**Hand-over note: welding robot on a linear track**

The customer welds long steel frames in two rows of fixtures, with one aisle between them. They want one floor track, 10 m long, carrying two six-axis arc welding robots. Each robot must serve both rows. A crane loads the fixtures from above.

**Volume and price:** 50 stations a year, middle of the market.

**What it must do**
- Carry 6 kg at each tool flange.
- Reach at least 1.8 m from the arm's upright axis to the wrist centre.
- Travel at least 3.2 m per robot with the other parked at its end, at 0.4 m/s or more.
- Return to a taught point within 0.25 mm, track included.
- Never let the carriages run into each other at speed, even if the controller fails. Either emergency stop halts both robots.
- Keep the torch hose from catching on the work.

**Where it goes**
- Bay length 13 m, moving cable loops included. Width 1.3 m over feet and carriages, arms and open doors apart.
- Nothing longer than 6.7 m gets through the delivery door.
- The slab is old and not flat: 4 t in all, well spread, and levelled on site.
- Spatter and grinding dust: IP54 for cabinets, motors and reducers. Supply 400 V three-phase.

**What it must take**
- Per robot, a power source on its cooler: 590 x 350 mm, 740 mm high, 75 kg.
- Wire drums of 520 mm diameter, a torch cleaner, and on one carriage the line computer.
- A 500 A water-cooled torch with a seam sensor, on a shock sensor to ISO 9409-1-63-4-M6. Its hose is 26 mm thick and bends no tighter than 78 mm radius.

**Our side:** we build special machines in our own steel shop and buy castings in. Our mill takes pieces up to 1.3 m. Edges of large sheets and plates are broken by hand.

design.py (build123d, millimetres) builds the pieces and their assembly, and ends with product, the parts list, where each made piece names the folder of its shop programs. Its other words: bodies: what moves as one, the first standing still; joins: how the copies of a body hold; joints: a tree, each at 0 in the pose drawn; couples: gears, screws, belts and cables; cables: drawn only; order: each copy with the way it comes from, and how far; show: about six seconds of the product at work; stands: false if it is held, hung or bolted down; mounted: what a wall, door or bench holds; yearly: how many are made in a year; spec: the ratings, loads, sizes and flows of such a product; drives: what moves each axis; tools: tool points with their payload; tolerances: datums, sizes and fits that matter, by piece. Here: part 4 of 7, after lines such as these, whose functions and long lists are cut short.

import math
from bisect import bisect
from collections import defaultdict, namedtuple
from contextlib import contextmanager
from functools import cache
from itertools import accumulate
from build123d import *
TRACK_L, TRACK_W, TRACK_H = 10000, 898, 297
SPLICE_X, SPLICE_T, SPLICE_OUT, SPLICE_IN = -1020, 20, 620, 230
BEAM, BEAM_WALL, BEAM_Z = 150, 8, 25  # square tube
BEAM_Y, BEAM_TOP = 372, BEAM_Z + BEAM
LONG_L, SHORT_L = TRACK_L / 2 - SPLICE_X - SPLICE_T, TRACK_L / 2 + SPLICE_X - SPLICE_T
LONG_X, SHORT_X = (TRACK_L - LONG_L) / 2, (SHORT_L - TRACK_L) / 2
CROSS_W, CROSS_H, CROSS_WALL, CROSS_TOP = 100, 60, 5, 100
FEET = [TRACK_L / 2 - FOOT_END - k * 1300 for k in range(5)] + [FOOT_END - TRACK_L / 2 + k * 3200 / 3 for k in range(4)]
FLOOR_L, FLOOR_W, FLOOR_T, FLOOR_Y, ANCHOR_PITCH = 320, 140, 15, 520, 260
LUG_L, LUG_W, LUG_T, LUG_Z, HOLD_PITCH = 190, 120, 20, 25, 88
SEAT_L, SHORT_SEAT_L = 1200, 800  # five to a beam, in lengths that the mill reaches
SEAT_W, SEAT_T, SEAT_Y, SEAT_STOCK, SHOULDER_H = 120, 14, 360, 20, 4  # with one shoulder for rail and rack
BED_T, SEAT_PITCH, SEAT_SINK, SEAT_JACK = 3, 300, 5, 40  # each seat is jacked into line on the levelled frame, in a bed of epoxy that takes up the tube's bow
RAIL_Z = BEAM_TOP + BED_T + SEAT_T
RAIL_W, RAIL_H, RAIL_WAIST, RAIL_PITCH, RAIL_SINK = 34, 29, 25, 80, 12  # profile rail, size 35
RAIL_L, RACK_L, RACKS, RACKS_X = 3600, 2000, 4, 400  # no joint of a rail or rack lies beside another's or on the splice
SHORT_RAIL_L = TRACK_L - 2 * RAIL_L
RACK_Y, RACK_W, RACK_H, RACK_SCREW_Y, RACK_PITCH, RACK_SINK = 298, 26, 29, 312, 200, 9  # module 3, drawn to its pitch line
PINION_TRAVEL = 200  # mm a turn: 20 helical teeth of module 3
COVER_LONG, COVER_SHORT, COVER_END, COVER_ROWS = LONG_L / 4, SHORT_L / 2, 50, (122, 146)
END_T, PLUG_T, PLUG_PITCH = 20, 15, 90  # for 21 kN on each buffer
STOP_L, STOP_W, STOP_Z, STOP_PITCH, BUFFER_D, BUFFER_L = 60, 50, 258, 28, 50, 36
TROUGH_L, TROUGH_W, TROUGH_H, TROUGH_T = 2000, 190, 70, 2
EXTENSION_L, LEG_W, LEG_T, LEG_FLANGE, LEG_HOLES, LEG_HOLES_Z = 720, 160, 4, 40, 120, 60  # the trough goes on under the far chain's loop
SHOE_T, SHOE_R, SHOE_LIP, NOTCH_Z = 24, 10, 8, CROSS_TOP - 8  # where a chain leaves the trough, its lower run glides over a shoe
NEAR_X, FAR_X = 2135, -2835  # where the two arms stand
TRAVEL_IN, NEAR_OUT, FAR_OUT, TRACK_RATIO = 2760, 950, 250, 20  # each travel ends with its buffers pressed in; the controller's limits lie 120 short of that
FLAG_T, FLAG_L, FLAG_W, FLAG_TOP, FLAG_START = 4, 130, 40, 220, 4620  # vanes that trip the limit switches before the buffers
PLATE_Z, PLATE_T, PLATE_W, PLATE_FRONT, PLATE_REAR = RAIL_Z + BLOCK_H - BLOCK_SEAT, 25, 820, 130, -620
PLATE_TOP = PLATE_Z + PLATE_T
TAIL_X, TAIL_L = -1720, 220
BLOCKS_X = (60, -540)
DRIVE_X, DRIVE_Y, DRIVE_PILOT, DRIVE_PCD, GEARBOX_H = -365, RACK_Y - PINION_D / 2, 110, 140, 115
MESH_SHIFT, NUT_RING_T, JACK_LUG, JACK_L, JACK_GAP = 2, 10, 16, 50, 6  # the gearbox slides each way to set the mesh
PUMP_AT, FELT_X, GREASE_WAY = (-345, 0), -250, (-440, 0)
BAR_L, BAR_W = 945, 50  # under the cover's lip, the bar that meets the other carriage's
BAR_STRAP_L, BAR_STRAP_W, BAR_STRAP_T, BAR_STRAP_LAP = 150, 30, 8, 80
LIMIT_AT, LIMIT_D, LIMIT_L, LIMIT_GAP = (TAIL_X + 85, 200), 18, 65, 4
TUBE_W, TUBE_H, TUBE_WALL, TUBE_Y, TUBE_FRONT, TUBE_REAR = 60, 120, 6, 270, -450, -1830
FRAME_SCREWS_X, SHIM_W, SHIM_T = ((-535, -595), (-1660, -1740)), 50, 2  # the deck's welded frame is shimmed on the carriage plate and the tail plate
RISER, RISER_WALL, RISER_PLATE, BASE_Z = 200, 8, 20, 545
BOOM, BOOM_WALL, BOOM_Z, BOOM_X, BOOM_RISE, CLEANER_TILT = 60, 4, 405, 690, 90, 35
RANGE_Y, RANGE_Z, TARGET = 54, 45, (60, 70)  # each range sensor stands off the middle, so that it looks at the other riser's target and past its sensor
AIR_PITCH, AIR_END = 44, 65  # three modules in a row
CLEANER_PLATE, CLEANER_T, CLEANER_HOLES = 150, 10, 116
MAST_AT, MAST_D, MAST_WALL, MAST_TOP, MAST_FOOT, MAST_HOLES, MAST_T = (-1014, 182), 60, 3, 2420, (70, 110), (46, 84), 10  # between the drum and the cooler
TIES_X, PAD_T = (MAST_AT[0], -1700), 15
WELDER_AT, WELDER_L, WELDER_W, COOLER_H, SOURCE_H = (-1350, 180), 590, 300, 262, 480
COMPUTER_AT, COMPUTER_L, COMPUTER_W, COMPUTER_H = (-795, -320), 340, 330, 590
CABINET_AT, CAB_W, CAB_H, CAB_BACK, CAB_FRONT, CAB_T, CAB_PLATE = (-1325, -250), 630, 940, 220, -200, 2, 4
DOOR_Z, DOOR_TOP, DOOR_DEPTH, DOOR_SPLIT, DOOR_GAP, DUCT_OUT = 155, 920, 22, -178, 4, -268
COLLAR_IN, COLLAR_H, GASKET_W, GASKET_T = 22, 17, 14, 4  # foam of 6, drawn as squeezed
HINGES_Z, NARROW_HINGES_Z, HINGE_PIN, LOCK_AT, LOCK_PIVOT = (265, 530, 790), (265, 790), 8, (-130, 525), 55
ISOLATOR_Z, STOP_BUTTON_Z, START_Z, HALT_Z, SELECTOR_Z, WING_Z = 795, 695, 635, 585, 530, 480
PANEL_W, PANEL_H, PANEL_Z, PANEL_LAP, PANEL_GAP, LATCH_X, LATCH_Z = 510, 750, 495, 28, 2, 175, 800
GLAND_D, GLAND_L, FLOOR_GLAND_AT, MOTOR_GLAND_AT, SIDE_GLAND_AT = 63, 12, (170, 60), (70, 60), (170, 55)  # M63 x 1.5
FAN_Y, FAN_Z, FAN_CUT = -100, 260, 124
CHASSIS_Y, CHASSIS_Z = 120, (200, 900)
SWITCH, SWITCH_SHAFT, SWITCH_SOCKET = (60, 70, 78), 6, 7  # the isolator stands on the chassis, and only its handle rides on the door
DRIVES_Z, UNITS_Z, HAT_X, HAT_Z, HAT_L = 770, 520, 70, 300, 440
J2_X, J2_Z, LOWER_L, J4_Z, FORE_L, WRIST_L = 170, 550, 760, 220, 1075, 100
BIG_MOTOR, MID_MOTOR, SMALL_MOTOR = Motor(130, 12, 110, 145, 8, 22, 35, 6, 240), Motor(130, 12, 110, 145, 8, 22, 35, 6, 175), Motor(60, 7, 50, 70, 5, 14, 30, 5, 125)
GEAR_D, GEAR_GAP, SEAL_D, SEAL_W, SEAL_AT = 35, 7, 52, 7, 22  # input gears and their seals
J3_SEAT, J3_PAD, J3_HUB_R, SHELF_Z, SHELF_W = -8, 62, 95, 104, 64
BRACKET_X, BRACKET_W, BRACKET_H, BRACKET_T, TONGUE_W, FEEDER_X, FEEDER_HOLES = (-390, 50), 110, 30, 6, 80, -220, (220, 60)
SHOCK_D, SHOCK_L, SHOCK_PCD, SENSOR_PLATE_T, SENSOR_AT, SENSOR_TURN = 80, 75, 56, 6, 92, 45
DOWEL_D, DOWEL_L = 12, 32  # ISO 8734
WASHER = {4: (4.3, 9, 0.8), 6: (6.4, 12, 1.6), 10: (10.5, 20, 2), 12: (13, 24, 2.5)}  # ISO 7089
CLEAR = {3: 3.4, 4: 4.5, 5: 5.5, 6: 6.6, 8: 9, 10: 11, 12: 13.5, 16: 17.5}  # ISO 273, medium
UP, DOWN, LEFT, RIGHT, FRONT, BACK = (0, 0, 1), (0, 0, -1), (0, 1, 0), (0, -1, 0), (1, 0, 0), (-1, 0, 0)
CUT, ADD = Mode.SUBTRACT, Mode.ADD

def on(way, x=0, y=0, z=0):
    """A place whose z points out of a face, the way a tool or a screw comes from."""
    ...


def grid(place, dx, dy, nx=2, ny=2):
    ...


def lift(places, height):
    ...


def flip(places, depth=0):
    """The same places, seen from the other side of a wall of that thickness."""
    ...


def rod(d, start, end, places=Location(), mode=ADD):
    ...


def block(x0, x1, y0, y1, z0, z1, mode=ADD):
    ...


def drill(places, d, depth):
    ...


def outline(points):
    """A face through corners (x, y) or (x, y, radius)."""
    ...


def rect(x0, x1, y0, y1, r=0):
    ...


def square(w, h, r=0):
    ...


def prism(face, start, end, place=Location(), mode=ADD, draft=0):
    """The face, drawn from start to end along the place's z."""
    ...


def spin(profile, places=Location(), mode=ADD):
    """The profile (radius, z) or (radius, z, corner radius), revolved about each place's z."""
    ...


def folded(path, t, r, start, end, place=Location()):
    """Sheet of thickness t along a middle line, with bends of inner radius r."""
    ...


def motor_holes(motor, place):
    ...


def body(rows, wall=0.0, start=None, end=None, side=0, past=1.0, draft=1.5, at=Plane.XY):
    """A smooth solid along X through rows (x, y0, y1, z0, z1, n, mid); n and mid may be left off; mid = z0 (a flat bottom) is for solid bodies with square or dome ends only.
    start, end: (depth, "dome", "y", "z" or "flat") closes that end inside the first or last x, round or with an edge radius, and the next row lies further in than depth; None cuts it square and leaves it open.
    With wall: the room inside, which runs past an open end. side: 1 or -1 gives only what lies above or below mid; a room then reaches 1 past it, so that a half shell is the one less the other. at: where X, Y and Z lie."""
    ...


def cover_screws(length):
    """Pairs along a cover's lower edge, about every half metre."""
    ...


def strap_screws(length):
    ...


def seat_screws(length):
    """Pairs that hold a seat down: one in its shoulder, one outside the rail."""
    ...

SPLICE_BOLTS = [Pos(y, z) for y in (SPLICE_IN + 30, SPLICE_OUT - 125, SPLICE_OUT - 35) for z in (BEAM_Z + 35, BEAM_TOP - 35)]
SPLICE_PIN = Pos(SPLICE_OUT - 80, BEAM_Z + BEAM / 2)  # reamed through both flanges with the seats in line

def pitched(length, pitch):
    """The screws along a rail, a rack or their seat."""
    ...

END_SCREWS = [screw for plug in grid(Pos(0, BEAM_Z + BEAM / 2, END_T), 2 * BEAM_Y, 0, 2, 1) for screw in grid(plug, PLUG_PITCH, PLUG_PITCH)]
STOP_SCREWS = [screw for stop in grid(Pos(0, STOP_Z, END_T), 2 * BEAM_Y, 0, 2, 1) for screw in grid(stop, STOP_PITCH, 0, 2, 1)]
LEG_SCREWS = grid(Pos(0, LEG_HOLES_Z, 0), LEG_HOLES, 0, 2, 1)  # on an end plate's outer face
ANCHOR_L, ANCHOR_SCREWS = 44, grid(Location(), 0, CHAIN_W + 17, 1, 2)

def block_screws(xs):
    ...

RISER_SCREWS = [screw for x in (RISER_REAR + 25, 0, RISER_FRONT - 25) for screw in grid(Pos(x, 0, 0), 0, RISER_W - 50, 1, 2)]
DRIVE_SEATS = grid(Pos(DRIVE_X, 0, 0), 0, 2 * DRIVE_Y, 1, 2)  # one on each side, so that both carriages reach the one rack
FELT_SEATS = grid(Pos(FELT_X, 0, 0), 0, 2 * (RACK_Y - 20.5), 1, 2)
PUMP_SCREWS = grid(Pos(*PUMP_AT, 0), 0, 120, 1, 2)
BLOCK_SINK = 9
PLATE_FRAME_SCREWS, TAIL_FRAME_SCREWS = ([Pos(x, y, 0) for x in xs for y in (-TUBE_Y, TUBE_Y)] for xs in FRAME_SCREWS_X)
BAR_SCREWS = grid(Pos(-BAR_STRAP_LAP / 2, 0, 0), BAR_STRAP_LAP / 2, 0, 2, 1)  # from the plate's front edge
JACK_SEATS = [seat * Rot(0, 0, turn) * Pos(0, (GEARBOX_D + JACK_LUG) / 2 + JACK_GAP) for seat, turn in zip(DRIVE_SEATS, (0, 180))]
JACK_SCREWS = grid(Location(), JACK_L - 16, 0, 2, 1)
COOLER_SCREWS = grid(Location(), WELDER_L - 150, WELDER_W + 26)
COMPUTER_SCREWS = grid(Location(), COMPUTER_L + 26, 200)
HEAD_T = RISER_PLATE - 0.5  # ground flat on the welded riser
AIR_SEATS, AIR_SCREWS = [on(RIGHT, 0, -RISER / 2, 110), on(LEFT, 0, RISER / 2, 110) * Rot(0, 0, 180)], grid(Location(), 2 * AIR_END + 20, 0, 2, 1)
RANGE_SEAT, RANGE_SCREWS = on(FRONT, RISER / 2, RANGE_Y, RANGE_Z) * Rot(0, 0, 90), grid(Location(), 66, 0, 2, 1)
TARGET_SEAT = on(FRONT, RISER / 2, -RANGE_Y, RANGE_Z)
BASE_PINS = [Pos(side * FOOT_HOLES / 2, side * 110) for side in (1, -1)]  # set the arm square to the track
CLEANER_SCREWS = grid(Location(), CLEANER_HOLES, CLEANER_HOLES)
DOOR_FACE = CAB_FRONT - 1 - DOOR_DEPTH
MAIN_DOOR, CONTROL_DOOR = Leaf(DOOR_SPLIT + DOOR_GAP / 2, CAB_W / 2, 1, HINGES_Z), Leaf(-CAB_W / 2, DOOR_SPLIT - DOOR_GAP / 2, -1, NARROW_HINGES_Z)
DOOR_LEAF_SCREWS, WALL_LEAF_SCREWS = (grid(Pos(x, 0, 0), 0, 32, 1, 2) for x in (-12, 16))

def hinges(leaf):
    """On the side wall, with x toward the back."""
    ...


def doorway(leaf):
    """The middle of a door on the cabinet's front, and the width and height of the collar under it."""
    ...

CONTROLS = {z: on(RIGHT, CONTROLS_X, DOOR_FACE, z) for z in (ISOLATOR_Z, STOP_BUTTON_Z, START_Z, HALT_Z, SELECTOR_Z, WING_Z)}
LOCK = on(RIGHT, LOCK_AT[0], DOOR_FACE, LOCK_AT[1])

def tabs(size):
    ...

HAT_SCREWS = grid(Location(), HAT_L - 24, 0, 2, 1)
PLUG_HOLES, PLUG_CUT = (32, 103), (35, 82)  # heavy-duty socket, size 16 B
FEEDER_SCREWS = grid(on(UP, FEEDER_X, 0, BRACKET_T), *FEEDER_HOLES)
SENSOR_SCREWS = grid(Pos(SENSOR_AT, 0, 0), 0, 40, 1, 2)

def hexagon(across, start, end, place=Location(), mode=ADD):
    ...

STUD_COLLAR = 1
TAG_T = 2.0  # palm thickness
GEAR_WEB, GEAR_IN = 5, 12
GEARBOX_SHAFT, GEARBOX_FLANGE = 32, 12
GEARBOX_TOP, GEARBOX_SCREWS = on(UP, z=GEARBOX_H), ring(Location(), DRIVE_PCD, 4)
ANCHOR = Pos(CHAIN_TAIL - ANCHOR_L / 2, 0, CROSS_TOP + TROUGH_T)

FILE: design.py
@cache
def make_seam_sensor():
    with BuildPart() as sensor:
        prism(rect(SENSOR_AT - 52, SENSOR_AT + 40, -36, 36, 6), 0, 96)
        drill([on(UP, SENSOR_AT + x, 0, 96) for x in (-24, 18)], 20, 2)  # windows of the laser and the camera
        drill(flip(SENSOR_SCREWS), 5, 10)
        rod(16, -70, 0, Pos(SENSOR_AT + 26, 0, 0))  # its plug
    return sensor.part


FEEDER_FOOT = 6


def feeder_foot():
    block(FEEDER_X - FEEDER_HOLES[0] / 2 - 12, FEEDER_X + FEEDER_HOLES[0] / 2 + 12, -46, 46, 0, FEEDER_FOOT)
    drill(lift(FEEDER_SCREWS, FEEDER_FOOT - BRACKET_T), CLEAR[6], FEEDER_FOOT)


FEEDER_AXIS = J4_Z - SHELF_Z - BRACKET_T


@cache
def make_wire_feeder():
    with BuildPart() as feeder:
        feeder_foot()
        prism(rect(FEEDER_X - 96, FEEDER_X + 96, FEEDER_FOOT, 196, 18), -70, 62, on(RIGHT))
        prism(rect(FEEDER_X - 80, FEEDER_X + 80, 56, 180, 14), 62, 70, on(RIGHT))  # the lid over the four rolls
        prism(rect(FEEDER_X + 96, 40, 50, 192, 10), 34, 44, on(RIGHT))  # guard of the torch's plug
        rod(44, 0, 70, on(FRONT, FEEDER_X + 96, 0, FEEDER_AXIS))
        rod(24, 0, 50, on(BACK, FEEDER_X - 96, 0, FEEDER_AXIS))
    return feeder.part


@cache
def make_inline_feeder():
    with BuildPart() as feeder:
        feeder_foot()
        prism(square(40, 44, 10), FEEDER_X - 130, FEEDER_X + 150, on(FRONT, z=FEEDER_FOOT + 21))
        for x in range(-60, 120, 30):
            prism(square(42, 46, 12), x, x + 10, on(FRONT, FEEDER_X, 0, FEEDER_FOOT + 23))
    return feeder.part


SOURCE_SCREWS = grid(Pos(10 - WELDER_L / 2, 0, 0), 0, 240, 1, 2)
SOURCE_SIDE = [(20 - WELDER_L / 2, 0), (WELDER_L / 2 - 20, 0), (WELDER_L / 2 - 20, SOURCE_H - 170), (WELDER_L / 2 - 85, SOURCE_H - 24), (20 - WELDER_L / 2, SOURCE_H - 24)]


def case_screws(x, z, pitch, count, proud=0):
    """A row of screw heads on each side of a welding unit."""
    for way in (LEFT, RIGHT):
        spin([(0, -1), (5, -1), (5, 1), (3, 2.5), (0, 2.5)], grid(on(way, x, way[1] * (WELDER_W / 2 + proud), z), pitch, 0, count, 1))


@cache
def make_cooler():
    with BuildPart() as cooler:
        block(-WELDER_L / 2, WELDER_L / 2 - 16, -WELDER_W / 2, WELDER_W / 2, 5, COOLER_H - 24)
        for foot in grid(Location(), WELDER_L - 150, 0, 2, 1):
            prism(square(40, WELDER_W + 48, 4), 0, 5, foot)
        rod(CLEAR[6], 0, 5, COOLER_SCREWS, CUT)
        case_screws(-8, 30, 265, 3)
        for louvre in grid(on(LEFT, -50, WELDER_W / 2, 125), 95, 15, 2, 12):
            prism(square(68, 6), -4, 0, louvre, CUT)
    return cooler.part


@cache
def make_cooler_trim():
    with BuildPart() as trim:
        prism(square(WELDER_L, WELDER_W + 4, 6), COOLER_H - 24, COOLER_H)
        block(WELDER_L / 2 - 16, WELDER_L / 2, -WELDER_W / 2 - 2, WELDER_W / 2 + 2, 5, COOLER_H - 20)
        block(WELDER_L / 2 - 8, WELDER_L / 2, 30 - WELDER_W / 2, WELDER_W / 2 - 30, 30, COOLER_H - 50, CUT)
        drill(lift(SOURCE_SCREWS, COOLER_H), 6, 14)
        case_screws(-8, COOLER_H - 12, 265, 3, 2)
    return trim.part


@cache
def make_power_source():
    with BuildPart() as source:
        prism(outline(SOURCE_SIDE), -WELDER_W / 2, WELDER_W / 2, on(RIGHT))
        block(-WELDER_L / 2, 0, -135, 135, 0, 5)
        rod(CLEAR[6], 0, 5, SOURCE_SCREWS, CUT)
        case_screws(0, 22, 250, 3)
        case_screws(0, SOURCE_H / 2, 500, 2)
        for slot in grid(on(BACK, 20 - WELDER_L / 2, 0, 190), 0, 18, 1, 14):
            prism(square(170, 8), -4, 0, slot, CUT)
        back = 20 - WELDER_L / 2
        prism(square(90, 80, 6), 0, 22, on(BACK, back, 75, SOURCE_H - 90))  # the cover of its breaker
        rod(30, 0, 26, on(BACK, back, -95, SOURCE_H - 100))
        folded([(back + 1, 160), (back - 34, 160), (back - 34, 310), (back + 1, 310)], 10, 6, 92, 104, on(RIGHT))  # its handle
    return source.part


@cache
def make_source_trim():
    (_, _), (x, _), knee, brow, (rear, top) = SOURCE_SIDE
    with BuildPart() as trim:
        prism(outline([(x, 8), (x + 18, 8), (x + 18, knee[1] + 6), (brow[0] + 12, SOURCE_H, 14), (rear - 14, SOURCE_H), (rear - 14, top), brow, knee]), -WELDER_W / 2 - 2, WELDER_W / 2 + 2, on(RIGHT))
        for low, high in ((8, 130), (150, knee[1] - 16)):  # the front is a frame round its sockets and grille
            block(x, x + 18, 28 - WELDER_W / 2, WELDER_W / 2 - 28, low, high, CUT)
        prism(outline([(knee[0] - 8, knee[1] + 10), (knee[0] + 30, knee[1] + 10), (brow[0] + 40, top - 14), (brow[0] - 6, top - 14)]), 28 - WELDER_W / 2, WELDER_W / 2 - 28, on(RIGHT), CUT)
        case_screws(-35, SOURCE_H - 12, 205, 3, 2)
        for eye in (brow[0] - 30, rear + 20):
            with Locations(on(RIGHT, eye, 0, SOURCE_H + 14)):
                Torus(14, 4)
    return trim.part


@cache
def make_computer():
    with BuildPart() as case:
        prism(square(COMPUTER_L, COMPUTER_W, 6), 5, COMPUTER_H - 22)
        prism(square(COMPUTER_L + 4, COMPUTER_W + 4, 8), COMPUTER_H - 22, COMPUTER_H)
        block(-COMPUTER_L / 2 - 23, COMPUTER_L / 2 + 23, -120, 120, 0, 5)
        rod(CLEAR[6], 0, 5, COMPUTER_SCREWS, CUT)
    return case.part


@cache
def make_cleaner_frame():
    """Its column, the cage round the reamer's motor, the nozzle vice and the wire cutter."""
    with BuildPart() as frame:
        prism(square(CLEANER_PLATE, CLEANER_PLATE, 6), 0, 10)
        rod(CLEAR[8], 0, 10, CLEANER_SCREWS, CUT)
        block(-40, 40, -40, 40, 10, 90)
        prism(rect(-45, 125, 80, 275, 10), -55, 55, on(RIGHT))
        prism(rect(-5, 105, 100, 250, 6), -55, 55, on(RIGHT), CUT)
        prism(rect(-15, 115, 90, 260, 6), 55, 57, on(RIGHT))  # the cover on its right side
        prism(rect(-150, -45, 130, 345, 12), -60, 45, on(RIGHT))
        block(-70, 30, -40, 40, 275, 320)
        rod(26, 250, 320, Pos(-10, 0, 0), CUT)
        rod(16.2, 250, 275, Pos(80, 0, 0), CUT)
        block(-150, -5, -15.5, 15.5, 159.5, 190.5, CUT)
    return frame.part


@cache
def make_cleaner_works():
    """The air motor with its lift, the cylinder over it, the sprayer and the spatter tray."""
    with BuildPart() as works:
        prism(rect(2, 98, -50, 62, 8), 100, 250)
        rod(16, 250, 275, Pos(80, 0, 0))
        prism(rect(45, 115, -35, 35, 10), 275, 375)
        for x in (68, 92):  # the cylinder's grooves
            block(x - 2, x + 2, 32, 35, 275, 375, CUT)
        block(48, 52, 58, 62, 100, 250, CUT)
        block(-170, 20, -15, 15, 160, 190)
        prism(rect(-215, -150.5, 140, 330, 6), -55, 40, on(RIGHT))
        prism(outline([(-100, -62), (-76, 60), (-205, 30), (-255, -70)]), -60, 60, on(RIGHT))
        prism(outline([(-103, -58), (-80, 64), (-209, 34), (-251, -66)]), -57, 57, on(RIGHT), CUT)
        block(-162, -152, -30, 30, -64, 150)
        spin([(0, 0), (28, 0, 4), (28, 70, 10), (14, 84), (14, 100), (0, 100)], Pos(-186, -15, -10))  # the sprayer's bottle
    return works.part


@cache
def make_air_unit():
    """Filter regulator and oiler, with the dump valve between them."""
    with BuildPart() as unit:
        block(-AIR_END - 19, AIR_END + 19, -22, 22, 0, 4)
        for x in (-AIR_PITCH, 0, AIR_PITCH):
            block(x - 21, x + 21, -20, 20, 4, 48)
        for x in (-AIR_PITCH, AIR_PITCH):
            spin([(0, 0), (17, 0), (17, 78, 12), (0, 78)], on(RIGHT, x, -20, 26))
        block(-18, 18, 20, 56, 11, 41)  # the valve's two solenoids
        rod(24, 0, 50, on(RIGHT, 0, -20, 26))  # its silencer
        rod(26, 0, 36, on(LEFT, AIR_PITCH, 20, 26))
        rod(42, 48, 66, Pos(AIR_PITCH, 0, 0))  # the gauge
        rod(CLEAR[5], 0, 4, AIR_SCREWS, CUT)
    return unit.part


@cache
def make_work_clamp():
    """It lies on the floor, with its cable's socket on the origin."""
    with BuildPart() as clamp:
        prism(outline([(-12, 0), (12, 0), (12, 60), (45, 60, 8), (45, 150, 8), (-45, 150, 8), (-45, 132), (25, 132, 4), (25, 80, 4), (-45, 80), (-45, 60, 8), (-12, 60)]), 0, 22)
        rod(12, 20, 105, on(LEFT, -30, 0, 11))  # its spindle
        rod(8, -30, 12, on(FRONT, -30, 26, 11))
    return clamp.part


@cache
def make_balancer():
    """It hangs by its eye, whose wire lies on the origin."""
    with BuildPart() as balancer:
        with Locations(on(FRONT, z=-12)):
            Torus(14, 2)
        rod(8, -50, -25)
        prism(outline([(-24, -46, 8), (24, -46, 8), (52, -85, 20), (46, -160, 20), (0, -190, 20), (-46, -160, 20), (-52, -85, 20)]), -22, 22, on(RIGHT))
        rod(64, -27, 27, on(RIGHT, z=-115))
    return balancer.part


# ---------------------------------------------------------------- bought: electrical
PLUG_IN, PLUG_OUT = 22, 124


@cache
def make_arm_plug():
    with BuildPart() as plug:
        prism(square(44, 114, 4), 0, 7)
        prism(square(PLUG_CUT[0] - 1, PLUG_CUT[1] - 1, 2), -PLUG_IN, 0)
        prism(square(43, 92, 8), 7, 92)
        for lever in grid(Location(), 0, 60, 1, 2):  # the two locking levers
            prism(square(51, 18, 2), 10, 48, lever)
        rod(43, 92, PLUG_OUT)
        rod(CLEAR[4], 0, 7, grid(Location(), *PLUG_HOLES), CUT)
    return plug.part


@cache
def make_module(size):
    """A unit on the cabinet's chassis, with a tab above and below and plugs on its front."""
    w, h, depth = size
    with BuildPart() as module:
        block(-w / 2, w / 2, -h / 2 - 16, h / 2 + 16, 0, 3)
        prism(square(w, h, 2), 3, depth)
        for plug in grid(Location(), 0, h / 3.2, 1, 3):
            prism(square(14, h / 5), depth, depth + 12, plug)
        rod(CLEAR[4], 0, 3, tabs(size), CUT)
    return module.part


@cache
def make_range_sensor():
    with BuildPart() as sensor:
        prism(square(80, 24, 4), 0, 4)
        prism(square(50, 24, 3), 4, 54)
        drill(grid(on(UP, z=54), 24, 0, 2, 1), 16, 1)  # windows of the laser and the receiver
        rod(CLEAR[5], 0, 4, RANGE_SCREWS, CUT)
    return sensor.part


@cache
def make_range_target():
    with BuildPart() as target:
        prism(square(*TARGET, 3), 0, 1)
    return target.part


CELL_BOX, PENDANT, PENDANT_AT, RESET_BOX, RESET_AT = (200, 110, 60), (280, 200, 45), (-400, 320), (72, 72, 56), (400, 200)
CELL_SOCKETS = grid(on(LEFT, 0, CELL_BOX[1], 20), 45, 0, 4, 1)


@cache
def make_cell_box():
    """It lies on the floor; along its back are the sockets of the pendant, the gate's switch, the fence's stop buttons and the reset station."""
    w, depth, h = CELL_BOX
    with BuildPart() as box:
        prism(rect(-w / 2, w / 2, 0, depth, 8), 0, h)
        rod(26, 0, 20, CELL_SOCKETS)
    return box.part


@cache
def make_reset_station():
    """It is hung outside the fence, where the whole cell is in view."""
    w, depth, h = RESET_BOX
    with BuildPart() as station:
        prism(square(w, depth, 6), 0, h)
        spin([(0, 0), (14.5, 0), (14.5, 9), (11, 9), (11, 12, 1), (0, 12)], Pos(0, 0, h))
        rod(18, 0, 20, on(LEFT, 0, depth / 2, 20))
    return station.part


@cache
def make_pendant():
    w, depth, h = PENDANT
    with BuildPart() as pendant:
        prism(square(w, depth, 30), 0, h)
        prism(square(170, 130, 4), h - 2, h, mode=CUT)  # the screen
        spin([(0, 0), (10, 0), (10, 10), (16, 12), (16, 22, 5), (0, 22)], Pos(w / 2 - 30, depth / 2 - 34, h))  # the emergency stop
        rod(20, 0, 8, Pos(30 - w / 2, depth / 2 - 34, h))  # the key switch
        block(-40, 40, depth / 2, depth / 2 + 8, 10, 30)  # the enabling switch
    return pendant.part


HAT_W, HAT_H = 35, 7.5


@cache
def make_hat_rail():  # EN 60715, 35 x 7.5
    w = HAT_W / 2
    with BuildPart() as rail:
        prism(outline([(-w + 4, 0), (w - 4, 0), (w - 4, HAT_H - 1), (w, HAT_H - 1), (w, HAT_H), (w - 5, HAT_H), (w - 5, 1), (5 - w, 1), (5 - w, HAT_H), (-w, HAT_H), (-w, HAT_H - 1), (4 - w, HAT_H - 1)]), -HAT_L / 2, HAT_L / 2, on(FRONT))
        rod(CLEAR[4], 0, 1, HAT_SCREWS, CUT)
    return rail.part


@cache
def make_rail_device(width, depth):
    w = HAT_W / 2 + 0.05
    half = [(w, HAT_H), (w, HAT_H - 1.05), (w - 0.7, HAT_H - 1.05), (w, 3), (w + 2, 3), (w + 2, HAT_H), (44, HAT_H), (44, 0.7 * depth), (22, 0.7 * depth), (22, depth)]
    with BuildPart() as device:
        prism(outline(half + [(-y, z) for y, z in half[::-1]]), -width / 2, width / 2, on(FRONT))
    return device.part


BARREL_D, BARREL_L = 22, 14  # M22 x 1.5


def panel_barrel():
    rod(BARREL_D, -BARREL_L, 0)


@cache
def make_contact_block(size, depth):
    """It screws onto a barrel from behind the panel."""
    with BuildPart() as contacts:
        rod(30, -8, 0)
        prism(square(size, size + 8, 2), -depth, -8)
        rod(BARREL_D, -BARREL_L, 0, mode=CUT)
    return contacts.part


@cache
def make_lock_nut(d, across, height):
    with BuildPart() as nut:
        hexagon(across, -height, 0)
        rod(d, -height, 0, mode=CUT)
    return nut.part


@cache
def make_push_button():
    with BuildPart() as button:
        panel_barrel()
        spin([(0, 0), (14.5, 0), (14.5, 9), (11, 9), (11, 12, 1), (0, 12)])
    return button.part


@cache
def make_selector():
    with BuildPart() as selector:
        panel_barrel()
        rod(29, 0, 10)
        prism(square(8, 28, 3), 10, 27)
    return selector.part


@cache
def make_emergency_stop():
    with BuildPart() as stop:
        panel_barrel()
        spin([(0, 0), (30, 0), (30, 1.5), (14, 1.5), (14, 22), (20, 24), (20, 36, 8), (0, 38)])
    return stop.part


@cache
def make_isolator():
    with BuildPart() as isolator:
        panel_barrel()
        prism(square(66, 66, 6), 0, 8)
        rod(56, 8, 24)
        prism(square(14, 62, 5), 24, 42)
        prism(square(BARREL_D + 2, SWITCH_SHAFT + 0.6), -BARREL_L, SWITCH_SOCKET - BARREL_L, mode=CUT)  # a fork that takes the shaft, and lets it go only when off
    return isolator.part


@cache
def make_isolator_switch():
    w, h, depth = SWITCH
    with BuildPart() as switch:
        block(-w / 2, w / 2, -h / 2 - 16, h / 2 + 16, 0, 3)
        prism(square(w, h, 2), 3, depth)
        prism(square(SWITCH_SHAFT + 0.1, SWITCH_SHAFT + 0.1), depth - 20, depth, mode=CUT)
        rod(CLEAR[4], 0, 3, tabs(SWITCH), CUT)
    return switch.part


@cache
def make_isolator_shaft():
    with BuildPart() as shaft:
        prism(square(SWITCH_SHAFT, SWITCH_SHAFT), SWITCH[2] - 20, CHASSIS_Y - DOOR_FACE - BARREL_L + SWITCH_SOCKET - 2)
        chamfer(shaft.edges().group_by(Axis.Z)[-1], 1)
    return shaft.part


@cache
def make_buzzer():
    with BuildPart() as buzzer:
        panel_barrel()
        spin([(0, 0), (28, 0), (28, 16, 4), (0, 16)])
    return buzzer.part


def panel_clip(w, h, depth):
    """A body through a panel, with a barb along two of its sides."""
    half = [(w / 2 - 0.1, 0), (w / 2 - 0.1, -CAB_T - 0.05), (w / 2 + 0.5, -CAB_T - 0.05), (w / 2 - 0.6, -CAB_T - 2.5), (w / 2 - 0.6, -depth)]
    prism(outline(half + [(-x, z) for x, z in half[::-1]]), 2 - h / 2, h / 2 - 2, on(RIGHT))
    prism(square(w - 0.2, h - 0.2, 2), -CAB_T, 0)


CAM_DEPTH, CAM_T, CAM_SQUARE, SPINDLE_D = CAB_FRONT + CAB_T - DOOR_FACE, 4, 8, 12
HANDLE_CAM, WING_CAM = 32, 54


def latch_spindle(top):
    """It ends in the square and the thread that take the cam."""
    rod(SPINDLE_D, -CAM_DEPTH, top)
    prism(square(CAM_SQUARE, CAM_SQUARE, 1), 0.2 - CAM_DEPTH - CAM_T, -CAM_DEPTH)
    drill([on(DOWN, z=0.2 - CAM_DEPTH - CAM_T)], 6, 9)


def key_lock(face, height=1.5):
    rod(16, 0, height, face)
    prism(square(1.6, 8), height - 5, height, face, CUT)


@cache
def make_swing_handle():
    with BuildPart() as handle:
        panel_clip(25, 150, CAM_DEPTH - 0.1)
        prism(square(34, 164, 6), 0, 10)
        rod(SPINDLE_D + 0.2, -CAM_DEPTH, 10, Pos(0, LOCK_PIVOT, 0), CUT)
    return handle.part


@cache
def make_swing_lever():
    with BuildPart() as lever:
        latch_spindle(11)
        prism(rect(-10, 10, -2 * LOCK_PIVOT - 10, 10, 5), 10.1, 16)
        key_lock(Pos(0, 6 - 2 * LOCK_PIVOT, 16))
    return lever.part


@cache
def make_wing_latch():
    with BuildPart() as latch:
        rod(BARREL_D, 0.1 - CAM_DEPTH, 0)
        rod(29, 0, 6)
        rod(SPINDLE_D + 0.2, -CAM_DEPTH, 6, mode=CUT)
    return latch.part


@cache
def make_wing_knob():
    with BuildPart() as knob:
        latch_spindle(7)
        rod(24, 6.1, 11)
        prism(square(8, 32, 3), 11, 27)
        key_lock(Pos(0, 0, 11), 16)
    return knob.part


@cache
def make_latch_cam(reach):
    """It points to +x; a ramp on its tip draws the door onto its gasket."""
    with BuildPart() as cam:
        prism(rect(-9, reach, -9, 9, 5), -CAM_DEPTH - CAM_T, -CAM_DEPTH)
        prism(square(CAM_SQUARE + 0.1, CAM_SQUARE + 0.1, 1), -CAM_DEPTH - CAM_T, -CAM_DEPTH, mode=CUT)
        for side in (1, -1):
            prism(outline([(side * 3, -CAM_DEPTH), (side * 9, -CAM_DEPTH), (side * 9, -CAM_DEPTH - 2.5)]), reach - 14, reach, on(FRONT), CUT)
    return cam.part


@cache
def make_panel_latch():
    """It snaps in from behind the panel; its sprung bolt, along +y, catches behind the edge of the opening."""
    reach, wall = PANEL_Z + PANEL_H / 2 - PANEL_LAP - LATCH_Z + 8, PANEL_GAP + CAB_T + 0.3
    with BuildPart() as latch:
        panel_clip(76, 22, 5)
        prism(square(84, 30, 3), 0, wall + 5)
        block(-10, 10, 0, reach, wall, wall + 5)
        prism(square(26, 14, 2), -5, 4, Pos(14, 0, 0), CUT)
    return latch.part


def vent(depth):
    """A louvred frame with its filter mat."""
    with BuildPart() as frame:
        panel_clip(FAN_CUT, FAN_CUT, depth)
        prism(square(148, 148, 5), 0, 8)
        for louvre in grid(Location(), 0, 12, 1, 10):
            prism(square(124, 6), 3, 8, louvre, CUT)
    return frame.part


@cache
def make_filter_fan():
    return vent(58)


@cache
def make_exhaust_filter():
    return vent(10)


@cache
def make_gasket(w, h, width, t):
    """Its middle line runs round w by h."""
    with BuildPart() as gasket:
        prism(square(w + width, h + width, 3), 0, t)
        prism(square(w - width, h - width, 1), 0, t, mode=CUT)
    return gasket.part


def make_door_gasket(leaf):
    return make_gasket(*(size - CAB_T for size in doorway(leaf)[1:]), GASKET_W, GASKET_T)


def make_panel_gasket():
    return make_gasket(PANEL_W - 2 * PANEL_LAP + 14, PANEL_H - 2 * PANEL_LAP + 14, 12, PANEL_GAP)


def insert_hole(r, angle, d):
    return round(r * math.cos(math.radians(angle)), 1), round(r * math.sin(math.radians(angle)), 1), d


# The leads through each gland: place in its insert, and diameter
MOTOR_LEADS = {name: insert_hole(18, 60 * k, d) for k, (name, d) in enumerate(dict(J1=13, J4=9, J2=13, J5=9, J3=13, J6=9).items())} | {"track": (0, 0, 11)}
FLOOR_LEADS = {name: insert_hole(17, 40 * k, d) for k, (name, d) in enumerate(dict(encoder=6, pump=6, cleaner=5, valve=5, limit=4, range=5, earth=6, computer=7, data=6).items())}
SIDE_LEADS = {"mains": (14, 0, 20), "source": (-12, -12, 14), "safety": (-14, 10, 12), "sensor": (0, 19, 9), "link": (4, -19, 7), "weld control": (-4, -1, 6), "weld stop": (13, 17, 5)}


@cache
def make_gland(*leads):
    with BuildPart() as gland:
        spin([(0, -GLAND_L), (GLAND_D / 2, -GLAND_L), (GLAND_D / 2, 0), (36, 0), (36, 22), (30, 36), (26, 36), (26, 30), (0, 30)])
        for x, y, d in leads:
            rod(d + 0.2, -GLAND_L, 30, Pos(x, y, 0), CUT)
    return gland.part


@cache
def make_wall_leaf():
    with BuildPart() as leaf:
        prism(rect(0, 26, -27, 27, 4), 0, 6)
        rod(12, -27, 27, on(LEFT, z=HINGE_PIN))
        block(-7, 7, -13.2, 13.2, 0, 15, CUT)
        rod(6, -27, 27, on(LEFT, z=HINGE_PIN))
        rod(CLEAR[4], 0, 6, WALL_LEAF_SCREWS, CUT)
    return leaf.part


@cache
def make_door_leaf():
    with BuildPart() as leaf:
        prism(rect(-20, -6.5, -27, 27, 2), 0, 6)
        block(-8, -2, -13, 13, 2, 6)
        rod(12, -13, 13, on(LEFT, z=HINGE_PIN))
        block(-2, HINGE_PIN - 6, -13, 13, HINGE_PIN, HINGE_PIN + 11)  # the lug that stops the door at 90 degrees
        rod(6.1, -13, 13, on(LEFT, z=HINGE_PIN), CUT)
        rod(CLEAR[4], 0, 6, DOOR_LEAF_SCREWS, CUT)
    return leaf.part


LAMP_D, LAMP_H, LIGHT_FOOT = 50, 42, 158


@cache
def make_light_stem():
    with BuildPart() as stem:
        spin([(4, 0), (28, 0), (28, 5), (11, 7), (11, 100), (LAMP_D / 2, 104), (LAMP_D / 2, LIGHT_FOOT), (4, LIGHT_FOOT)])
        rod(36, -13, 13, on(RIGHT, z=60))  # the knuckle that it folds on
        drill(grid(on(UP, z=12), 40, 0, 2, 1), 9, 7)
        rod(CLEAR[4], 0, 5, grid(Location(), 40, 0, 2, 1), CUT)
    return stem.part


@cache
def make_light_tier():
    with BuildPart() as tier:
        spin([(0, 0), (LAMP_D / 2 - 1, 0), (LAMP_D / 2, 2), (LAMP_D / 2, LAMP_H - 2), (LAMP_D / 2 - 1, LAMP_H), (0, LAMP_H)])
    return tier.part


# ---------------------------------------------------------------- where each copy lies, what it moves with, and when it is fitted
places, bodies, joins, joints, couples, drives, tools, cables = defaultdict(list), defaultdict(list), [], [], [], [], [], []
order = []
steps = [order]
SCREWS = {"Cap screw": "ISO4762", "Button screw": "ISO7380", "Hex bolt": "ISO4017", "Set screw": "ISO4026"}


def numbers(vector):
    return [round(v, 4) + 0 for v in vector]


class Link:
    """A body of the product, with the frame that its sizes are given in."""

    def __init__(self, body, frame=Location()):
        self.body, self.frame = body, frame

    def at(self, place):
        return Link(self.body, self.frame * place)

    def point(self, *xyz):
        return numbers((self.frame * Pos(*xyz)).position)

    def way(self, direction):
        return numbers((self.frame * Pos(*direction)).position - self.frame.position)

    def add(self, piece, spots=Location()):
        names = []
        for spot in spots if isinstance(spots, list) else [spots]:
            places[piece].append(self.frame * spot)
            names.append(f"{piece}-{len(places[piece])}")
        bodies[self.body] += names
        return names

    def put(self, names, way=UP, travel=150):
        steps[-1].append({"put": list(names), "from": self.way(way), "travel": travel})
        return names

    def fit(self, piece, spots=Location(), way=UP, travel=150, **held):
        """Puts copies in; held names the copies that each is joined to, by the kind of join."""
        names = self.put(self.add(piece, spots), way, travel)
        joins.extend([name, other, kind] for name in names for kind, others in held.items() for other in others)
        return names

    def screw(self, kind, m, length, spots, grip=0, sunk=0, singly=False, washers=False, locked=False):
        """Screws whose heads lie grip over the spots, at the bottom of holes as deep as sunk. Short ones stretch too little to stay tight, and are locked."""
        if washers:
            self.at(spots[0]).put(self.add(f"Washer M{m}", lift(spots, grip)), UP, sunk + 6)
            grip += WASHER[m][2]
        names = self.add(f"{kind} M{m}x{length}" + ", thread lock" * (locked or length <= 2.5 * m), lift(spots, grip))
        for batch in [[name] for name in names] if singly else [names]:
            self.at(spots[0]).put(batch, UP, length + sunk + 4)

    def earth(self, place, sheet, way_out=()):
        """A stud of its own on a piece's bare metal, with a wire's ring terminal and its nut."""
        stud = self.at(place)
        for piece, spot in (("Earth stud", Location()), ("Ring terminal", Pos(0, 0, STUD_COLLAR)), ("Nut M6", Pos(0, 0, STUD_COLLAR + TAG_T) * Rot(0, 0, 30))):
            names = stud.fit(piece, spot, UP, 18, weld=sheet * (piece == "Earth stud"))
            if way_out:
                steps[-1][-1] = {"put": names, "path": way_out}

    @contextmanager
    def group(self, name, way=UP, travel=300, first=None):
        """What is built aside, and put in as one; first is a short move that frees it."""
        name = f"{self.body} {name}"
        steps[-1].append({"group": name, "steps": []})
        steps.append(steps[-1][-1]["steps"])
        yield
        steps.pop()
        self.put([f"@{name}"], way, travel)
        if first:
            steps[-1][-1] = {"put": [f"@{name}"], "path": [self.way(first), self.way(tuple(Vector(way) * travel))]}

    def hinge(self, joint, body, axis, pose=Location(), span=None):
        """A new link that turns about the z of axis."""
        pivot = self.at(axis)
        joints.append({"name": joint, "type": "hinge", "on": self.body, "moves": body, "at": pivot.point(0, 0, 0), "axis": pivot.way(UP), **({"range": list(span)} if span else {})})
        return Link(body, self.frame * pose)

    def spindle(self, name, axis):
        """A shaft that turns all round; its frame is the axis."""
        return self.hinge(name, name, axis, axis)

    def run(self, *corners):
        """Corners of a cable's way on this link."""
        return [(self.body, Vector(self.point(*xyz))) for xyz in corners]


frame = Link("frame")
TRACK_SIDES = [frame, frame.at(Rot(0, 0, 180))]
TRACK_EARTHS = {"near": Pos(FEET[3], 150, CROSS_TOP) * Rot(0, 0, 90), "far": Pos(FEET[8], 150, CROSS_TOP) * Rot(0, 0, 90)}  # one on each section
CARRIAGE_EARTH = on(FRONT, TIES_X[0] + CROSS_W / 2, -100, SHIM_T + TUBE_H - PAD_T - CROSS_H / 2) * Rot(0, 0, -90)  # on the deck's frame

def fit_section(name, pieces, length, middle, flange, flange_x):
    """One welded length of the frame, with its feet: its far and its near beam, and its splice flanges."""
    feet = [x for x in FEET if abs(x - middle) < length / 2]
    troughs = [x for x in range(TROUGH_L // 2 - TRACK_L // 2, TRACK_L // 2, TROUGH_L) if abs(x - middle) < length / 2]
    out, flanges = math.copysign(1, middle), []
    with frame.group(name, UP, 300):
        beams = [frame.fit(pieces[0], Pos(middle, 0, 0), LEFT, 200)]
        ties = frame.fit("Cross beam", [Pos(x, 0, CROSS_TOP) for x in feet], RIGHT, 100, weld=beams[0])
        beams.append(frame.fit(pieces[1], Pos(middle, 0, 0) * Rot(0, 0, 180), RIGHT, 100, weld=ties))
        for side, beam_copy in zip((1, -1), beams):
            turn, outward = Rot(0, 0, 90 - 90 * side), (0, side, 0)
            frame.fit("Beam plug", on((out, 0, 0), out * TRACK_L / 2, side * BEAM_Y, BEAM_Z + BEAM / 2), (out, 0, 0), 30, weld=beam_copy)
            flanges += frame.fit(flange, Pos(flange_x + SPLICE_T / 2, 0, 0) * turn * on(FRONT, -SPLICE_T / 2), (-out, 0, 0), 30, weld=beam_copy)
            lugs = frame.fit("Foot lug", [Pos(x, 0, LUG_Z) * turn for x in feet], outward, 30, weld=beam_copy)
            for x, lug in zip(feet, lugs):
                frame.fit("Foot gusset", [Pos(x + dx, 0, 0) * turn * on(FRONT, 0, BEAM_Y + BEAM / 2, LUG_Z + LUG_T) for dx in (16 - LUG_L / 2, LUG_L / 2 - 16)], outward, 130, weld=[lug] + beam_copy)
        for x in troughs:
            trough = frame.fit("Trough", Pos(x, 0, CROSS_TOP), UP, 120, weld=[tie for tie, at in zip(ties, feet) if abs(at - x) < TROUGH_L / 2])
            for anchor in (Pos(NEAR_X, 0, 0) * Rot(0, 0, 180) * ANCHOR, Pos(FAR_X, 0, 0) * ANCHOR):
                if abs(anchor.position.X - x) < TROUGH_L / 2:
                    frame.fit("Clinch nut M5", flip([anchor * p for p in ANCHOR_SCREWS], TROUGH_T), DOWN, 90, press=trough)
        frame.fit("Limit flag", Rot(0, 0, 90 - 90 * out) * Pos(FLAG_START, -LIMIT_AT[1], CROSS_TOP), UP, 130, weld=ties[:1])
        earth = TRACK_EARTHS["near" if out > 0 else "far"]
        frame.earth(earth, [tie for tie, at in zip(ties, feet) if abs(at - earth.position.X) < 1])
        frame.screw("Hex bolt", 16, 70, [Pos(x, side * FLOOR_Y, FLOOR_T + 70) for x in feet for side in (1, -1)])  # jack bolts
    return beams, flanges


def fit_seats(beams, piece, bed, length, count, out):
    """From the track's end inward, putty is spread on the beam, and each seat is jacked down into it to a laser's line, and screwed fast when it has set."""
    for side, beam_copy in zip((1, -1), beams):
        for k in range(count):
            seat = frame.at(Pos(out * (TRACK_L / 2 - (k + 0.5) * length), side * SEAT_Y, RAIL_Z) * Rot(0, 0, 90 - 90 * side))
            seat.fit(bed, Pos(0, 0, -SEAT_T), UP, 30, glue=beam_copy)
            seat.fit(piece, travel=30)
            seat.screw("Cap screw", 8, 20, seat_screws(length), -SEAT_SINK, SEAT_SINK)


def bolt_splice(holes):
    frame.screw("Cap screw", 16, 40, [on(FRONT, SPLICE_X + SPLICE_T, side * p.position.X, p.position.Y) for side in (1, -1) for p in holes])


def fit_track():
    floor = [Pos(x, side * FLOOR_Y, 0) for x in FEET for side in (1, -1)]
    frame.fit("Floor plate", floor)
    long_beams, _ = fit_section("long section", ["Long beam"] * 2, LONG_L, LONG_X, "Splice flange", SPLICE_X)
    short_beams, flanges = fit_section("short section", ["Short beam", "Near short beam"], SHORT_L, SHORT_X, "Tapped splice flange", SPLICE_X - SPLICE_T)
    frame.screw("Hex bolt", 12, 45, [p for plate in floor for p in grid(plate, HOLD_PITCH, 0, 2, 1)], LUG_Z + LUG_T, washers=True)
    for side, flange in zip((1, -1), flanges):
        frame.fit("Dowel pin", on(FRONT, SPLICE_X - DOWEL_L / 2, side * SPLICE_PIN.position.X, SPLICE_PIN.position.Y), FRONT, 50, press=[flange])
    bolt_splice(SPLICE_BOLTS[:2])
    fit_seats(long_beams, "Rail seat", "Seat bed", SEAT_L, round(LONG_L / SEAT_L), 1)
    fit_seats(short_beams, "Short rail seat", "Short seat bed", SHORT_SEAT_L, round(SHORT_L / SHORT_SEAT_L), -1)
    for side in TRACK_SIDES:
        start = -TRACK_L / 2
        for piece, length in (("Rail", RAIL_L), ("Rail", RAIL_L), ("Short rail", SHORT_RAIL_L)):
            rail = side.at(Pos(start + length / 2, BEAM_Y, RAIL_Z))
            rail.fit(piece, travel=40)
            rail.screw("Cap screw", 8, 30, pitched(length, RAIL_PITCH), RAIL_H - RAIL_SINK)
            start += length
    racks = []
    for rack in map(frame.at, grid(Pos(RACKS_X, RACK_SCREW_Y, RAIL_Z), RACK_L, 0, RACKS, 1)):
        racks += rack.fit("Rack", travel=40)
        rack.screw("Cap screw", 8, 30, pitched(RACK_L, RACK_PITCH), RACK_H - RACK_SINK)
    return racks


def close_track():
    covers = [("Short cover", COVER_SHORT, SHORT_X + k * COVER_SHORT / 2) for k in (-1, 1)] + [("Long cover", COVER_LONG, LONG_X + k * COVER_LONG / 2) for k in (-3, -1, 1, 3)]
    for side, name in ((1, "far covers"), (-1, "near covers")):
        spot = lambda x: Pos(x, 0, 0) * Rot(0, 0, 90 - 90 * side)
        with frame.group(name, (0, side, 0), 200):
            for k, (piece, length, x) in enumerate(covers):
                if k:
                    seam = (x - length / 2 + covers[k - 1][2] + covers[k - 1][1] / 2) / 2
                    frame.fit("Cover strap", spot(seam), (0, -side, 0), 130)
                frame.fit(piece, spot(x), (0, side, 0), 130)
            frame.screw("Button screw", 5, 8, [spot(x) * p for _, length, x in covers for p in strap_screws(length) if abs((spot(x) * p).position.X) < TRACK_L / 2 - COVER_END])
        frame.screw("Button screw", 6, 12, [spot(x) * p for _, length, x in covers for p in cover_screws(length)])
    bolt_splice(SPLICE_BOLTS[2:])
    for name, side in zip(("near end", "far end"), TRACK_SIDES):
        end = side.at(on(FRONT, TRACK_L / 2))
        with end.group(name, UP, 150):
            end.fit("End plate")
            stops = grid(Pos(0, STOP_Z, 0), 2 * BEAM_Y, 0, 2, 1)
            end.fit("Stop block", stops, DOWN, 20)
            end.screw("Cap screw", 8, 35, STOP_SCREWS)
            end.fit("End buffer", flip(stops, STOP_L), DOWN, 20)
            if name == "near end":
                side.fit("Plate shoe", Pos(TRACK_L / 2, 0, 0), BACK, 30)
                end.screw("Cap screw", 8, 20, flip(LEG_SCREWS), SHOE_LIP)
        end.screw("Cap screw", 12, 40, END_SCREWS, washers=True)
    far, screws = TRACK_SIDES[1].at(Pos(TRACK_L / 2 + END_T, 0, 0)), [on(FRONT) * p for p in LEG_SCREWS]
    tip = far.at(Pos(EXTENSION_L - END_T, 0, 0))
    with far.group("trough extension", FRONT, EXTENSION_L):
        trough = far.fit("Trough extension", Pos(-END_T, 0, CROSS_TOP))
        far.fit("Trough leg", [Location(), Pos(EXTENSION_L - END_T, 0, 0) * Rot(0, 0, 180)], LEFT, 200, weld=trough)
    far.screw("Cap screw", 8, 20, screws, LEG_T)
    steps[-1][-1] = {"put": steps[-1][-1]["put"], "path": [far.way((60, 0, 0)), far.way((0, 250, 0))]}  # in from the side, under the trough
    tip.fit("Chain shoe", way=FRONT, travel=40)
    tip.screw("Cap screw", 8, 30, screws, SHOE_T / 2, SHOE_T / 2, locked=True)
    tip.fit("Nut M8", flip(screws, LEG_T), BACK, 20)


def fit_motor(link, name, kind, place, turn=Location(), way=UP):
    """A motor's case on the link and its rotor on a spindle of its own: their names, and the spindle."""
    rotor = link.spindle(f"{name} motor", place * turn)
    names = link.add(f"{kind} case", place) + rotor.add(f"{kind} rotor")
    link.at(place).put(names, way, 60)
    return names, rotor


def fit_geared_motor(link, name, kind, place, gear):
    """A large motor with its reducer's input gear."""
    with link.at(place).group(f"{name} motor unit", UP, 330):
        motor, rotor = fit_motor(link, name, kind, place)
        gear = rotor.fit(gear, way=DOWN, travel=50)
        web = on(DOWN, z=-BIG_MOTOR.out - GEAR_WEB)
        rotor.fit("Bonded seal", web, DOWN, 80)  # keeps the grease out of the keyway
        rotor.screw("Cap screw", 6, 16, [web], 1, locked=True)
    link.screw("Cap screw", 8, 25, motor_holes(BIG_MOTOR, place), BIG_MOTOR.ft)
    return motor, gear


def fit_motor_seal(link, motor, casting):
    link.at(motor).fit("Shaft seal", on(DOWN, z=SEAL_W - SEAL_AT), UP, 130, press=casting)


def fit_grease_ports(link, ports):
    """A nipple on the inlet, and a sealed screw in the outlet."""
    link.at(ports[0]).fit("Grease nipple", travel=10)
    link.screw("Set screw", 6, 8, ports[1:])


def geared(follows, drive, ratio, between):
    couples.append({"follows": follows, "drive": drive, "ratio": round(ratio, 4), "between": between, "unit": True})


def track_motor(seat):
    """On its gearbox, with the plugs toward the middle of the track."""
    return seat * GEARBOX_TOP * Rot(0, 0, 180 * (seat.position.Y > 0))


def fit_carriage(side, x, turn, out, racks):
    heading = math.cos(math.radians(turn))
    car = Link(f"{side} carriage", Pos(x, 0, 0) * Rot(0, 0, turn))
    joints.append({"name": f"{side} track", "type": "slide", "on": "frame", "moves": car.body, "at": car.point(0, 0, PLATE_Z), "axis": car.way(FRONT), "range": [-out, TRAVEL_IN],
                   "after": {f"{side} J1": 90}})  # only to run up to the other robot must the arm swing aside first
    for at in (*BLOCKS_X, TAIL_X):
        car.fit("Rail block", grid(Pos(at, 0, RAIL_Z), 0, 2 * BEAM_Y, 1, 2), BACK, TRACK_L / 2 - abs(x) + at + 100)
    top, seat = car.at(Pos(0, 0, PLATE_TOP)), DRIVE_SEATS[heading > 0]
    pinion = top.spindle(f"{side} pinion", seat)
    with top.group("tail", UP, 200):
        top.fit("Tail plate", Pos(TAIL_X, 0, 0))
        limit = top.at(Pos(*LIMIT_AT))
        with limit.group("limit switch", UP, 60):
            limit.fit("Limit switch", Pos(0, 0, FLAG_TOP + LIMIT_GAP - PLATE_TOP))
            limit.fit("Limit switch nut", on(DOWN), UP, 30)
        limit.fit("Limit switch nut", Pos(0, 0, -PLATE_T), DOWN, 30)
    top.screw("Cap screw", 8, 25, block_screws([TAIL_X]), -BLOCK_SINK)
    with top.group("chassis", UP, 200):
        top.fit("Carriage plate")
        top.fit("Felt wheel", FELT_SEATS[heading > 0], DOWN, 30)
        with top.group("gearbox", UP, 100):
            shaft = pinion.add("Track gearbox output")
            top.put(top.add("Track gearbox case", seat) + shaft)
            wheel = pinion.fit("Pinion", way=DOWN, travel=50, press=shaft)
        top.fit("Nut ring", seat * Pos(0, 0, -PLATE_T), DOWN, 70)
        top.screw("Cap screw", 8, 50, [seat * p for p in GEARBOX_SCREWS], GEARBOX_FLANGE)
    top.screw("Cap screw", 8, 25, block_screws(BLOCKS_X), -BLOCK_SINK)
    top.fit("Frame shim", PLATE_FRAME_SCREWS + TAIL_FRAME_SCREWS, UP, 20)
    over = top.at(Pos(0, 0, SHIM_T + TUBE_H))
    with over.group("deck frame", UP, 200):
        beams = over.fit("Deck beam", Pos(0, TUBE_Y, 0))
        ties = over.fit("Deck tie", [Pos(at, 0, -PAD_T) for at in TIES_X], RIGHT, 30, weld=beams)
        beams += over.fit("Deck beam", Pos(0, -TUBE_Y, 0), RIGHT, 30, weld=ties)
        over.fit("Mast pad", Pos(*MAST_AT), UP, 30, weld=ties[:1])
        top.earth(CARRIAGE_EARTH, ties[:1])
    top.screw("Cap screw", 10, 30, PLATE_FRAME_SCREWS + TAIL_FRAME_SCREWS, SHIM_T + TUBE_WALL, TUBE_H, washers=True)
    bar = top.at(Pos(PLATE_FRONT, -heading * BEAM_Y, 0))
    with bar.group("buffer", UP, 60):
        shank = bar.fit("Buffer bar", Pos(0, 0, -PLATE_T / 2))
        bar.fit("Buffer strap", Location(), UP, 30, weld=shank)
        bar.fit("End buffer", on(FRONT, BAR_L, 0, -PLATE_T / 2), FRONT, 20)
    bar.screw("Cap screw", 8, 20, BAR_SCREWS, BAR_STRAP_T)
    jack = top.at(JACK_SEATS[heading > 0])
    jack.fit("Jack lug", travel=30)
    jack.screw("Cap screw", 6, 25, JACK_SCREWS, JACK_LUG)
    jack.screw("Cap screw", 8, 30, [on(LEFT, 0, -JACK_LUG / 2 - JACK_GAP, JACK_LUG / 2)], 30, locked=True)
    motor, gear = fit_geared_motor(top, f"{side} track", "Large motor", track_motor(seat), "Track gearbox input")
    geared(pinion.body, f"{side} track", heading * 360 / PINION_TRAVEL, wheel + [racks[int((x + heading * DRIVE_X - RACKS_X) / RACK_L + RACKS / 2)]])
    geared(f"{side} track motor", pinion.body, TRACK_RATIO, gear + shaft)
    drives.append({"joint": f"{side} track", "by": motor, "rated": 5400, "peak": 9000, "speed": 500, "brake": True})
    top.fit("Grease pump", Pos(*PUMP_AT, 0))
    top.screw("Cap screw", 6, 16, PUMP_SCREWS, 6, locked=True)

    with top.group("riser", UP, 200):
        foot = top.fit("Riser foot")
        column = top.fit("Riser column", Pos(0, 0, RISER_PLATE), UP, 30, weld=foot)
        top.fit("Riser rib", [on(LEFT, -RISER / 2, y, RISER_PLATE) * Rot(0, 0, 180) for y in (-70, 70)], BACK, 30, weld=foot + column)
        boom = car.fit("Cleaner boom", Pos(RISER / 2, 0, BOOM_Z), FRONT, 30, weld=column)
        knee = car.at(Pos(BOOM_X, 0, BOOM_Z) * Rot(0, CLEANER_TILT - 90, 0))
        post = knee.fit("Cleaner post", Location(), FRONT, 60, weld=boom)
        cleaner = knee.at(Pos(BOOM_RISE + CLEANER_T, 0, 0) * Rot(0, 90, 0))
        cleaner.fit("Cleaner plate", Location(), UP, 30, weld=post)
        head = car.fit("Riser head", Pos(0, 0, BASE_Z), UP, 30, weld=column)
        for face in (0, 90, 180, 270):
            apart = 40 if face == 180 else 70  # the rear pair stands between the ribs
            car.at(Rot(0, 0, face)).fit("Riser wing", [on(LEFT, RISER / 2, y, BASE_Z - HEAD_T) for y in (-apart, apart)], FRONT, 100, weld=head + column)
    top.screw("Cap screw", 12, 40, RISER_SCREWS, RISER_PLATE, singly=True)
    car.fit("Dowel pin", lift(BASE_PINS, BASE_Z - HEAD_T), UP, 40, press=head)
    air = top.at(Pos(0, 0, RISER_PLATE) * AIR_SEATS[heading < 0])
    air.fit("Air unit", travel=30)
    air.screw("Cap screw", 5, 12, AIR_SCREWS, 4)
    lookout = top.at(Pos(0, 0, RISER_PLATE) * RANGE_SEAT)
    lookout.fit("Range sensor", travel=30)
    lookout.screw("Cap screw", 5, 12, RANGE_SCREWS, 4, singly=True)
    top.fit("Range target", Pos(0, 0, RISER_PLATE) * TARGET_SEAT, FRONT, 30, glue=column)
    cleaner.put([name for part in ("frame", "works") for name in cleaner.add(f"{side.capitalize()} cleaner {part}")], UP, 200)
    cleaner.screw("Cap screw", 8, 20, CLEANER_SCREWS, 10)
    return car


def fit_through(hole, piece, nut, wall, way_out=()):
    """A device through a wall, and its nut from behind."""
    hole.fit(piece, travel=20)
    steps[-1].append({"put": hole.add(nut, Pos(0, 0, -wall)), "path": [hole.way((0, 0, -40)), *way_out]})


def fit_hinge_nuts(link, leaf, screws, sheet):
    nuts = link.add("Clinch nut M4", flip([hinge * p for hinge in hinges(leaf) for p in screws], CAB_T))
    link.put(nuts, (-leaf.side, 0, 0), 8)
    joins.extend([nut, sheet[0], "press"] for nut in nuts)


def door_earth(leaf):
    return on(LEFT, leaf.side * (CAB_W / 2 - 67), DOOR_FACE + CAB_T, DOOR_Z + 190) * Rot(0, 0, 90)


def fit_door(cab, side, leaf, front):
    name = f"{side} {'door' if leaf is MAIN_DOOR else 'control door'}"
    door = cab.hinge(name, name, on((0, 0, leaf.side), leaf.side * (CAB_W / 2 + HINGE_PIN), CAB_FRONT, DOOR_Z), Location(), (0, 90))
    swing = joints[-1]
    with door.group("leaf", RIGHT, 100, (11.5 * leaf.side, 0, 0)):  # hung with its cam behind the post
        sheet = door.fit("Cabinet door" if leaf is MAIN_DOOR else "Control door")
        fit_hinge_nuts(door, leaf, DOOR_LEAF_SCREWS, sheet)
        door.earth(door_earth(leaf), sheet)
        door.fit("Door gasket" if leaf is MAIN_DOOR else "Control door gasket", doorway(leaf)[0] * Pos(0, 0, COLLAR_H), LEFT, 30, glue=sheet)
        if leaf is MAIN_DOOR:
            housing, grip, cam, place, pivot = "Swing handle", "Swing handle lever", "Door cam", LOCK, LOCK * Pos(0, LOCK_PIVOT, 0)
        else:
            housing, grip, cam, place, pivot = "Wing latch", "Wing knob", "Control door cam", CONTROLS[WING_Z], CONTROLS[WING_Z]
            for piece, z in (("Isolator", ISOLATOR_Z), ("Emergency stop", STOP_BUTTON_Z), ("Start button", START_Z), ("Stop button", HALT_Z), ("Selector", SELECTOR_Z)):
                fit_through(door.at(CONTROLS[z]), piece, "Barrel nut" if z == ISOLATOR_Z else "Contact block", CAB_T)
        latch = door.hinge(f"{name} latch", f"{name} latch", pivot, pivot, sorted((0, 90 * leaf.side)))
        pair = door.put(door.add(housing, place) + latch.add(grip), RIGHT, 40)
        joints[-1]["holds_by"] = pair
        if leaf is MAIN_DOOR:
            joins.append([pair[0], sheet[0], "snap"])
        else:
            door.fit("Barrel nut", place * Pos(0, 0, -CAB_T), LEFT, 40)
        tongue = latch.fit(cam, Rot(0, 0, 90 + 90 * leaf.side), DOWN, 20)
        latch.screw("Cap screw", 6, 10, [on(DOWN, z=-CAM_DEPTH - CAM_T)], washers=True)
    swing.update(after={latch.body: 90 * leaf.side}, holds_by=tongue + front)
    cab.put(cab.add("Hinge wall leaf", hinges(leaf)) + door.add("Hinge door leaf", hinges(leaf)), (leaf.side, 0, 0), 20)
    for link, screws in ((cab, WALL_LEAF_SCREWS), (door, DOOR_LEAF_SCREWS)):
        link.screw("Cap screw", 4, 10, [hinge * p for hinge in hinges(leaf) for p in screws], 6)
    return door


CABINET_EARTH = Pos(-60, -60, CAB_PLATE)
RAIL_DEVICES = {"Terminal block": [-175], "Source breaker": [-103], "Drive breaker": [-48], "Supply breaker": [-2], "Wrist breaker": [35], "Safety relay": [78], "Safety output module": [113], "Contactor": [149, 195]}
